Our lab gets through about a million 384-well PCR plates a year and I want our own. It's single use: fill by robot, seal, spin, cycle, peel, bin. Footprint is ANSI/SLAS, 127.76 x 85.48 mm ± 0.25, with the standard short flange (2.41 mm high, at least 1.27 wide). The 24 x 16 wells are centred on it at 4.5 mm pitch. Keep it under 12 mm tall, with the wells at least 0.8 mm clear of the bench. The cycler block is a raised slab, 111 x 75 mm, with pockets 3.5 mm across at the mouth and 7 deep, tapering at 17.5° included.

Each well takes up to 30 µL with 1.5 mm free below the brim, and a mouth of at least 2.8 mm for the tips. We cycle from 4 to 95 °C under a 105 °C lid that presses with 200 N, and store at -20 °C. The plastic shouldn't delay heat by more than a second, or soak up DNA. The seal is film or welded foil, up to 0.1 mm thick; the sealer presses with 98 N and peeling takes about 12 N. We spin at 2,000 g. The sealer and centrifuge can have a backing adapter if you need one. A clumsy tip can land on a well with 10 N.

Grippers squeeze the sides with 26 N through 20 mm pads. To get a plate out of the block, hooks come in level, two a side, 80 mm apart on the long sides and 64.5 on the short. They're 3.5 mm wide, 3 high and reach 2.5 in from the wall above the flange. Plates get stacked in tens, open or sealed, without sliding off or touching each other's wells. We'll key our nests to your plate, so make it impossible to load half a turn round. It needs a 40 x 4 mm barcode on the row P side, and it must arrive free of nucleases, human DNA and pyrogens.

---

**What heat, lid and spin do to 384 small cups**

- Vapour: air sealed in at 20 °C reaches 1.26 bar at 95 °C, and water vapour adds 0.84. Less 1 bar outside, that is 1.1 bar under the film.
- Lid: 200 N / 384 = 0.52 N a well.
- Spin: 30 µL at 2,000 g weighs 0.59 N, or 226 N over the plate; the plate's own 26 g adds 510 N.
- Sticking in the block: the pocket's half angle is 8.75°, whose tangent is 0.154. With friction of 0.2 assumed, the cones lock, and release takes 200 x (0.2 - 0.154) / (0.2 + 0.154) = 26 N.

**Stiff plate, thin wells**

1. **Two plastics.** The plate must stay flat and on pitch, yet have thin walls that bind little DNA. All polypropylene (PP) suits the sample, but from 20 to 95 °C its end wells move 51.75 x 75 x 0.00015 = 0.58 mm outward, against 0.09 for an aluminium block. Polycarbonate (PC) moves 0.26 and stays stiff at 105 °C, but it is too viscous to fill long, very thin walls. So a clear PC frame sets the pitch and clear medical PP makes the wells.

2. **Wells moulded into the frame.** Separate wells would mean handling 384 million loose pieces a year. Instead, PP is shot into the finished frame. It hardly bonds to PC, so shape holds it. Each hole has a 3.6 mm waist, opens to 3.68 at the top, and has a 4 mm counterbore below, 0.4 deep. The well's 4 mm rim overlaps the deck by 0.16 a side and takes downward loads. Its collar overlaps by 0.19 and takes film peel. Each well is a closed cup, so liquid never reaches the joint.

3. **A cone with a neck.** The outside follows the pocket at 17.5°. Carried up to the deck's top, that cone would be 4.47 mm across on a 4.5 pitch and leave almost no frame between wells. It therefore turns into a nearly straight neck, 3.6 mm across under the deck.

4. **Wall of 0.25 mm.** Heat takes about t²/α = 0.25² / 0.09 = 0.7 s to cross. A 0.5 wall would take 2.8 s. The neck is 0.29 and the floor 0.3, where the melt enters.

5. **Depth of 9.2 mm.** With a 3.1 mm mouth this holds 47 µL to the brim, and 30 µL stands 2.3 mm below it. The deck's top is at 10.1 mm, which puts the tips 1.1 above the bench, or 1.0 with a gate stub of 0.1.

6. **Raised rims.** Film could lie on a flat deck, but the sealer's 98 N would spread over some 7,000 mm². Rims 0.5 mm high gather it on flat rings 0.3 wide, 1,330 mm² in all, at about five times the pressure.

**Getting it out of the block, the right way round**

7. **Skirt.** The wall is 1.3 mm thick and leans 3°. Its inside is at least 121 x 79 mm, which passes the 111 x 75 block. A 26 N jaw at the skirt's foot, 6 mm below the deck's underside, carried by the 15 mm of wall that a window leaves behind the pad, gives 156 / 4.2 = 37 MPa, against about 60 for PC.

8. **Eight windows.** Gripping by friction yields 2 x 26 x 0.2 = 10 N, short of the 26 N needed. The hooks must catch under the deck. Each window is 4 mm wide at its sill, with at least 3.6 mm between sill and deck underside. It is cut 1.4 deep, so it breaks through the 1.3 wall and leaves 1.1 of the hook's reach under the deck. Closed holes would need slides in the tool; these open upward through the deck's edge.

9. **Two cut corners.** The column 24 corners are cut 5.7 mm at 45°, through the flange too. A nest keyed to them blocks the rounded R2.5 corners by about 3 mm, far beyond the footprint tolerance. These two corners leave the standard's corner radius, a miss that stays open.

**Stacking without touching a well**

10. **Foot and ribs.** The foot drops over the skirt below with 0.28 mm of play a side. If the skirt's underside, 1.4 above the base, rested on the next deck, the tips would dip 0.8 below the rims there. Twelve ribs, 0.8 thick and 1 high, land on that deck instead and set the stack pitch at 9.7. That leaves 0.2 between tip and rim, for film and gate stub.

**A barcode on a clear wall**

11. **Label.** Bars printed straight on clear plastic have no steady background. A white polyester (PET) label, 46 x 5 x 0.1 mm, leaves 3 mm blank at each end of the code. It sits on the row P wall between the windows, and below the foot of a plate stacked on top.

**Making a million**

- Frame: injection moulded PC in a two-plate tool parted at the base plane. Two pins meet at each hole's ledge, so holes widen both ways. The edge gate enters the flange, the thickest wall at 1.7 mm, in the middle of the row A side. That is about 106 mm from the far corners; a short-side gate would be about 134. The deck keeps no scar.
- Wells: second shot, high-flow medical PP, in a three-plate tool. Each of 24 hot nozzles feeds a 4 x 4 block through equal runners. A pin gate meets a 0.6 mm flat under each tip, away from the sealing rim and the cone's contact face. No face that the tool itself forms is undercut.
- Label: die-cut from bought adhesive polyester roll. No other parts are bought.
- Both shots run in a clean room with robot handling.

**Order of assembly**

1. Mould the frame, shear the gate flush, and set the frame in the second tool.
2. Mould all 384 wells into it; pull the runners and strip evenly.
3. Inspect and leak-test every well.
4. Print the barcode on the label.
5. Stick on the label and scan it.
6. Pack in tens.

**Check against the brief**

- Footprint, flange, grid: met as drawn, at 127.76 x 85.48, 2.41 high, 1.6 wide, pitch 4.5. The two cut corners miss the standard's radius, and the lab must be asked whether all its machines take them. Moulded size is to be measured.
- Height: met, 10.6 mm.
- Bench clearance: met, 1.0 mm with the largest stub.
- Volume and mouth: met, with 2.3 mm free at 30 µL and a 3.1 mm mouth.
- Heat delay: met by calculation, 0.7 s, and 0.9 where the wall thickens to 0.28 at the top of the pocket. At 30 µL the top 1.3 mm of liquid stands above the block, so how fast it follows is to be tested.
- Block fit: met as drawn, with at least 2 mm a side round the slab and 1 mm under the tips.
- Lid, 200 N at 105 °C: to be tested for creep. The rims carry 0.52 / 3.5 = 0.15 MPa.
- Seal at 95 °C: to be tested. Vapour lifts the film with 0.94 N a well and the lid returns 0.52, so the bond must hold the remaining 0.42.
- Tip landing, 10 N: on a third of the rim's seat this is about 16 MPa, under PP's 30 or so when cool; to be tested.
- Peel, 12 N: met. Even on one collar it is 12 / 2.21 = 5.4 MPa, against PP's 30 or so.
- Sealer and spin: not shown. Both need adapters behind the wells, still to be designed, for 98 N and for 226 + 510 = 736 N. The deck has no ribs, because the block leaves only 1.5 mm below it, and sags an estimated 0.06 mm per newton.
- Gripping: to be tested. The wall reaches 37 MPa with the pad low and over a window, but the deck's thin webs between holes take the same bending. If only the 4.4 webs behind a pad carried it, each 0.9 wide at most, they would see at least 156 / 1.7 = 92 MPa, above PC's 60. How far the bending spreads must be worked out, and the deck thickened if that isn't enough.
- Release from the block: to be tested. The deck may bend about 1.5 mm before the cones let go; the stress in its webs has to be calculated first.
- Stacking open: met as drawn, with 0.1 mm between wells at the largest stub; moulded flatness is to be measured.
- Stacking sealed: missed at the limit. A 0.1 film and a full 0.1 stub use up the whole gap, so stubs must be held shorter.
- Not sliding off: to be tested. The foot overlaps by only 0.4 mm, half of it beside the deck's rounded edge. If plates slip, shorter wells would let the ribs be shorter and the foot drop further.
- Half turn: met in a keyed nest, which blocks it by about 3 mm.
- Barcode: met, 40 x 4 on a 46 x 5 label.
- Cold storage, low DNA binding and cleanliness: to be tested, cleanliness by batch.
- Another weak spot: the frame is only 0.5 mm thick between counterbores, where filling and strength must be settled before the tool is cut.

design.py (build123d, millimetres) builds the pieces and their assembly, and ends with product, the parts list, where each made piece names the folder of its shop programs. Its other words: bodies: what moves as one, the first standing still; joins: how the copies of a body hold; order: each copy with the way it comes from, and how far; carries: the load of its use; yearly: how many are made in a year; spec: the ratings, loads, sizes and flows of such a product.

FILE: design.py
"""384-well two-component PCR plate: polypropylene wells moulded into a polycarbonate frame."""

from math import cos, radians, sin, tan

from build123d import *


# Footprint to ANSI/SLAS 1 but for the two cut corners, short flange to ANSI/SLAS 3, centred well grid to ANSI/SLAS 4
LENGTH, WIDTH = 127.76, 85.48
FLANGE_H = 2.41
COLUMNS, ROWS, PITCH = 24, 16, 4.5

# Frame
CORNER_R = 2.5
CORNER_CUT = 5.7  # at A24 and P24; keys the plate against a half turn
FLANGE_W = 1.6
FLANGE_DRAFT = 2
SHOULDER_R = 1.0
SKIRT_R = 1.8
SKIRT_DRAFT = 3
SKIRT_T = 1.3
DECK_Z = 10.1
DECK_T = 1.6
DECK_R = 0.2
EDGE_R = 0.3
INSIDE_R = 0.8

# In a stack the foot drops over the skirt below and short ribs land on that deck, with the tips clear of its film
FOOT_T = 1.7
STEP_Z = 1.4  # the skirt's underside, from which the ribs hang
RIB_T, RIB_PITCH = 0.8, 34
FILM_T = 0.1  # the thickest seal allowed for

# Windows for a robot's pins or a cover's clips
WINDOW_W = 4  # at the sill
WINDOW_DEPTH = 1.4
WINDOW_DRAFT = 5
SILL_Z = 4.8
WINDOW_PITCH_X, WINDOW_PITCH_Y = 80, 64.5

# Keyed seat in the deck: the rim holds a well up, the collar holds it down
HOLE_D = 3.6  # at its waist
HOLE_DRAFT = 2
COLLAR_D, COLLAR_H = 4, 0.4  # in a counterbore from below

# Well: 30 microlitres working volume
RIM_D, RIM_H = 4, 0.5  # the sealing film lies on the rims
RIM_DRAFT = 5
MOUTH_D = 3.1
MOUTH_R = 0.1
NECK_D = 3.6  # outside, under the deck; keeps the wall even up to the collar
NECK_DRAFT = 1
NECK_BLEND_R = 10
WELL_DEPTH = 9.2  # keeps tip and gate stub 1 above the base, as on an SBS plate
CONE_ANGLE = 17.5  # included; seats in the pockets of a 384-well cycler block
TIP_R = 0.75  # inside
WELL_T = 0.25
FLOOR_T = 0.3  # over the gate
GATE_PAD_D, GATE_STUB = 0.6, 0.1  # the flat under the tip, and the most that its gate leaves there

# Barcode label, on the row P wall
LABEL_L, LABEL_W, LABEL_R = 46, 5, 0.5
LABEL_T = 0.1  # film and adhesive together
LABEL_Z = 5.8

LEDGE = COLLAR_H - DECK_T  # heights in a well and its seat count from the top of the deck
TIP_CENTRE = RIM_H - WELL_DEPTH + TIP_R
TIP_Z = RIM_H - WELL_DEPTH - FLOOR_T
RIB_Z = DECK_Z + TIP_Z - GATE_STUB - FILM_T - RIM_H  # above the base
CONE_HALF = CONE_ANGLE / 2
FRONT, RIGHT, BACK, LEFT = range(4)


def lean(height, angle):
    return height * tan(radians(angle))


def skirt_inset(z):
    """How far the skirt's outside lies inside the footprint at height z."""
    return FLANGE_W + lean(z - FLANGE_H, SKIRT_DRAFT)


def on_skirt(side, z, depth=0):
    """The middle of one of the four leaning walls at height z, facing out."""
    span = LENGTH if side in (LEFT, RIGHT) else WIDTH
    return Rot(Z=90 * side) * Location((0, skirt_inset(z) + depth - span / 2, z), (90 - SKIRT_DRAFT, 0, 0))


def well_places():
    """The top of the deck on the axis of each well."""
    return [Pos(Z=DECK_Z) * place for place in GridLocations(PITCH, PITCH, COLUMNS, ROWS).local_locations]


def plan(inset, radius, z):
    """The footprint with its two cut corners, drawn in by inset, at height z."""
    with BuildSketch(Plane.XY.offset(z)) as outline:
        Rectangle(LENGTH - 2 * inset, WIDTH - 2 * inset)
        chamfer(outline.vertices().group_by(Axis.X)[-1], CORNER_CUT - inset + lean(inset, 45 / 2))
        fillet(outline.vertices(), radius)
    return outline.sketch


def seat_profile():
    """Radius and height along a deck hole, from the underside to the top."""
    return [(COLLAR_D / 2, -DECK_T), (COLLAR_D / 2 - lean(COLLAR_H, HOLE_DRAFT), LEDGE),
            (HOLE_D / 2, LEDGE), (HOLE_D / 2 + lean(-LEDGE, HOLE_DRAFT), 0)]


def cone_foot(radius):
    """Where a well's round tip runs tangent into its cone."""
    return Vector(radius * cos(radians(CONE_HALF)), TIP_CENTRE - radius * sin(radians(CONE_HALF)))


def neck_foot(foot, top):
    """Where the cone that rises from foot meets the neck that hangs from top."""
    length = (foot.X + lean(top.Y - foot.Y, CONE_HALF) - top.X) / (lean(1, CONE_HALF) - lean(1, NECK_DRAFT))
    return top - Vector(lean(length, NECK_DRAFT), length)


def frame_outside():
    with BuildPart() as body:
        extrude(plan(0, CORNER_R, 0), FLANGE_H, taper=FLANGE_DRAFT)
        fillet(body.edges().group_by(Axis.Z)[-1], SHOULDER_R)
        extrude(plan(FLANGE_W, SKIRT_R, FLANGE_H), DECK_Z - FLANGE_H, taper=SKIRT_DRAFT)
        ledge = body.faces().filter_by(Plane.XY).sort_by(Axis.Z)[1]
        fillet(ledge.inner_wires()[0].edges(), EDGE_R)
        fillet(body.edges().group_by(Axis.Z)[-1], DECK_R)
        # The windows open upward through the deck's edge, so the tool needs no slides
        for side, pitch in enumerate((WINDOW_PITCH_X, WINDOW_PITCH_Y) * 2):
            with BuildSketch(on_skirt(side, SILL_Z, WINDOW_DEPTH)):
                with GridLocations(pitch, 0, 2, 1):
                    Trapezoid(WINDOW_W + 2 * lean(DECK_Z, WINDOW_DRAFT), DECK_Z, 90 - WINDOW_DRAFT,
                              rotation=180, align=(Align.CENTER, Align.MAX))
            extrude(amount=2 * WINDOW_DEPTH, mode=Mode.SUBTRACT)
    return body.part


def frame_inside():
    step = skirt_inset(STEP_Z) + SKIRT_T
    with BuildPart() as room:
        extrude(plan(FOOT_T, CORNER_R - FOOT_T, 0), STEP_Z, taper=FLANGE_DRAFT)
        fillet(room.edges().group_by(Axis.Z)[-1], EDGE_R)
        with BuildSketch(-Plane.XY.offset(STEP_Z)):
            with GridLocations(RIB_PITCH, WIDTH, 4, 2):
                Rectangle(RIB_T, 2 * step)
            with GridLocations(LENGTH, RIB_PITCH, 2, 2):
                Rectangle(2 * step, RIB_T)
        extrude(amount=STEP_Z - RIB_Z, taper=FLANGE_DRAFT, mode=Mode.SUBTRACT)
        extrude(plan(step, INSIDE_R, STEP_Z), DECK_Z - DECK_T - STEP_Z, taper=SKIRT_DRAFT)
        fillet(room.edges().group_by(Axis.Z)[-1], EDGE_R)
    return room.part


def deck_hole():
    with BuildPart() as hole:
        with BuildSketch(Plane.XZ):
            Polygon((0, -DECK_T), *seat_profile(), (0, 0), align=None)
        revolve(axis=Axis.Z)
    return hole.part


def make_frame():
    outside, inside, hole = frame_outside(), frame_inside(), deck_hole()
    with BuildPart() as frame:
        add(outside)
        add(inside, mode=Mode.SUBTRACT)
        with Locations(*well_places()):
            add(hole, mode=Mode.SUBTRACT)
    return frame.part


def well_outside():
    foot, top = cone_foot(TIP_R + WELL_T), Vector(NECK_D / 2, -DECK_T)
    shoulder, pad = neck_foot(foot, top), (GATE_PAD_D / 2, TIP_Z)
    with BuildPart() as body:
        with BuildSketch(Plane.XZ):
            with BuildLine():
                TangentArc(foot, pad, tangent=foot - shoulder)
                Polyline(foot, shoulder, top, *seat_profile(), (RIM_D / 2, 0),
                         (RIM_D / 2 - lean(RIM_H, RIM_DRAFT), RIM_H), (0, RIM_H), (0, TIP_Z), pad)
            make_face()
        revolve(axis=Axis.Z)
    return body.part


def well_inside():
    floor, foot, mouth = (0, TIP_CENTRE - TIP_R), cone_foot(TIP_R), Vector(MOUTH_D / 2, RIM_H)
    with BuildPart() as room:
        with BuildSketch(Plane.XZ) as profile:
            with BuildLine():
                RadiusArc(floor, foot, -TIP_R)
                Polyline(foot, neck_foot(foot, mouth), mouth, (0, RIM_H), floor)
            make_face()
            fillet(profile.vertices().group_by(Axis.Y)[-2], NECK_BLEND_R)
        revolve(axis=Axis.Z)
    return room.part


def make_well():
    outside, inside = well_outside(), well_inside()
    with BuildPart() as well:
        add(outside)
        add(inside, mode=Mode.SUBTRACT)
        fillet(well.faces().sort_by(Axis.Z)[-1].inner_wires()[0].edges(), MOUTH_R)
    return well.part


def make_label():
    with BuildPart() as label:
        with BuildSketch():
            RectangleRounded(LABEL_L, LABEL_W, LABEL_R)
        extrude(amount=LABEL_T)
    return label.part


if __name__ == "__main__":
    well = make_well()
    assembly = Compound(children=[
        Location() * make_frame(),  # Frame-1
        *[place * well for place in well_places()],  # Well
        on_skirt(FRONT, LABEL_Z) * make_label(),  # Label-1
    ])

WELLS = [f"Well-{n + 1}" for n in range(COLUMNS * ROWS)]
TOP_Z = DECK_Z + RIM_H
SEAL_FORCE, LID_FORCE = 98, 200  # newtons on the rims
BLOCK_FRICTION = 0.2  # enough to lock the cones, which the lid has pressed into the block
RELEASE_FORCE = round(LID_FORCE * (BLOCK_FRICTION - lean(1, CONE_HALF)) / (BLOCK_FRICTION + lean(1, CONE_HALF)))
BY_SKIRT = {"grip": "Frame-1", "at": list(on_skirt(BACK, LABEL_Z).position)}
# Friction on the skirt would not free the cones: pins hook under the deck, through the windows
BY_WINDOWS = {"grip": "Frame-1", "at": list((on_skirt(BACK, DECK_Z - DECK_T, WINDOW_DEPTH) * Pos(X=WINDOW_PITCH_X / 2)).position)}
ON_RIM = {"grip": "Well-1", "at": list(well_places()[0].position + (MOUTH_D / 2, 0, RIM_H)), "hold": "Frame-1"}
ON_ALL_RIMS = {"grip": "Frame-1", "at": [0, 0, DECK_Z]}
product = {
    "name": "384-well two-component PCR plate",
    "yearly": 1000000,
    "pieces": {
        "Frame": {"folder": "frame", "material": "PC", "finish": "clear"},
        "Well": {"folder": "well", "material": "PP medical", "finish": "clear"},
        "Label": {"folder": "label", "material": "PET", "finish": "white plastic"},
    },
    "bodies": {"plate": ["Frame-1"]},
    "joins": [*[[name, "Frame-1", "overmould"] for name in WELLS], ["Label-1", "Frame-1", "glue"]],
    "order": [
        {"put": ["Frame-1"]},
        # The wells are not pushed in and cannot come out: one shot moulds them all in place
        {"put": WELLS, "from": [0, 0, 1], "travel": 12},
        {"put": ["Label-1"], "from": [0, -1, 0], "travel": 10},
    ],
    "carries": [{"on": WELLS, "newtons": SEAL_FORCE}],  # a heat sealer's platen on the rims; the sealer's adapter backs the wells
    "spec": {
        "size": [LENGTH, WIDTH, TOP_Z],
        "grams": 26,
        "mates": [["Frame-1", "SBS plate"], ["Frame-1", "wells 384"]],
        "wetted": WELLS,
        "meets": ["water", "ethanol"],
        "range_c": [-20, 105],  # 105 at the rims, under the heated lid
        "rcf": 2000,
        "loads": [
            {"in": "Well-1", "bar": 1.1},  # air and vapour under the film at 95 C
            # A pipette tip that lands on a rim; a well's share of the heated lid is only 0.5, and goes into the block
            {"on": "Well-1", "newtons": 10, "way": [0, 0, -1], "at": ON_RIM["at"]},
            {"on": "Frame-1", "newtons": 26, "way": [0, -1, 0], "at": BY_SKIRT["at"]},  # one of a gripper's two opposed jaws
        ],
        "acts": [
            {"act": "lift", "mate": "bench", "from": 0, "to": 20, **BY_SKIRT, "by": ["weight"],
             "curve": [[0, 0], [0.5, 0.26], [20, 0.26]], "source": "worked"},
            {"act": "plate in nest", "mate": "SBS nest", "from": 0, "to": 5, **BY_SKIRT, "by": ["flange rubbing on the nest"],
             "curve": [[0, 0], [2.6, 0], [3, 1], [4.9, 1], [5, 3]], "source": "estimated"},
            {"act": "fill", "mate": "pipette tip", "from": 0, "to": WELL_DEPTH, **ON_RIM, "by": ["well floor"],
             "curve": [[0, 0], [WELL_DEPTH - 0.1, 0], [WELL_DEPTH, 2]], "source": "estimated"},
            {"act": "heat seal", "mate": "sealing press", "from": 0, "to": 5, **ON_ALL_RIMS, "by": ["press springs"],
             "curve": [[0, 0], [5, SEAL_FORCE]], "source": "hand sealer's manual"},
            {"act": "plate grip", "mate": "gripper", "from": 0, "to": 0.1, **BY_SKIRT, "by": ["skirt walls bending"],
             "curve": [[0, 0], [0.1, 15]], "source": "estimated"},
            {"act": "plate in cycler", "mate": "cycler block", "from": 0, "to": 8, **BY_SKIRT, "by": ["cones seating"],
             "curve": [[0, 0], [7.8, 0], [8, 3]], "source": "estimated"},
            {"act": "heated lid clamp", "mate": "heated lid", "from": 0, "to": 2, **ON_ALL_RIMS, "by": ["lid springs"],
             "curve": [[0, 0], [2, LID_FORCE]], "source": "usual value"},
            {"act": "plate out of cycler", "mate": "cycler block", "from": 0, "to": 10, **BY_WINDOWS,
             "by": ["deck bending", "cones sticking", "weight"],
             "curve": [[0, 0], [1.5, RELEASE_FORCE], [2, 0.26], [10, 0.26]], "source": "worked"},
            {"act": "seal peel", "mate": "sealing film", "from": 0, "to": 110, **ON_ALL_RIMS, "by": ["adhesive"],
             "curve": [[0, 0], [4, 12], [105, 10], [110, 0]], "source": "usual value"},
        ],
    },
}
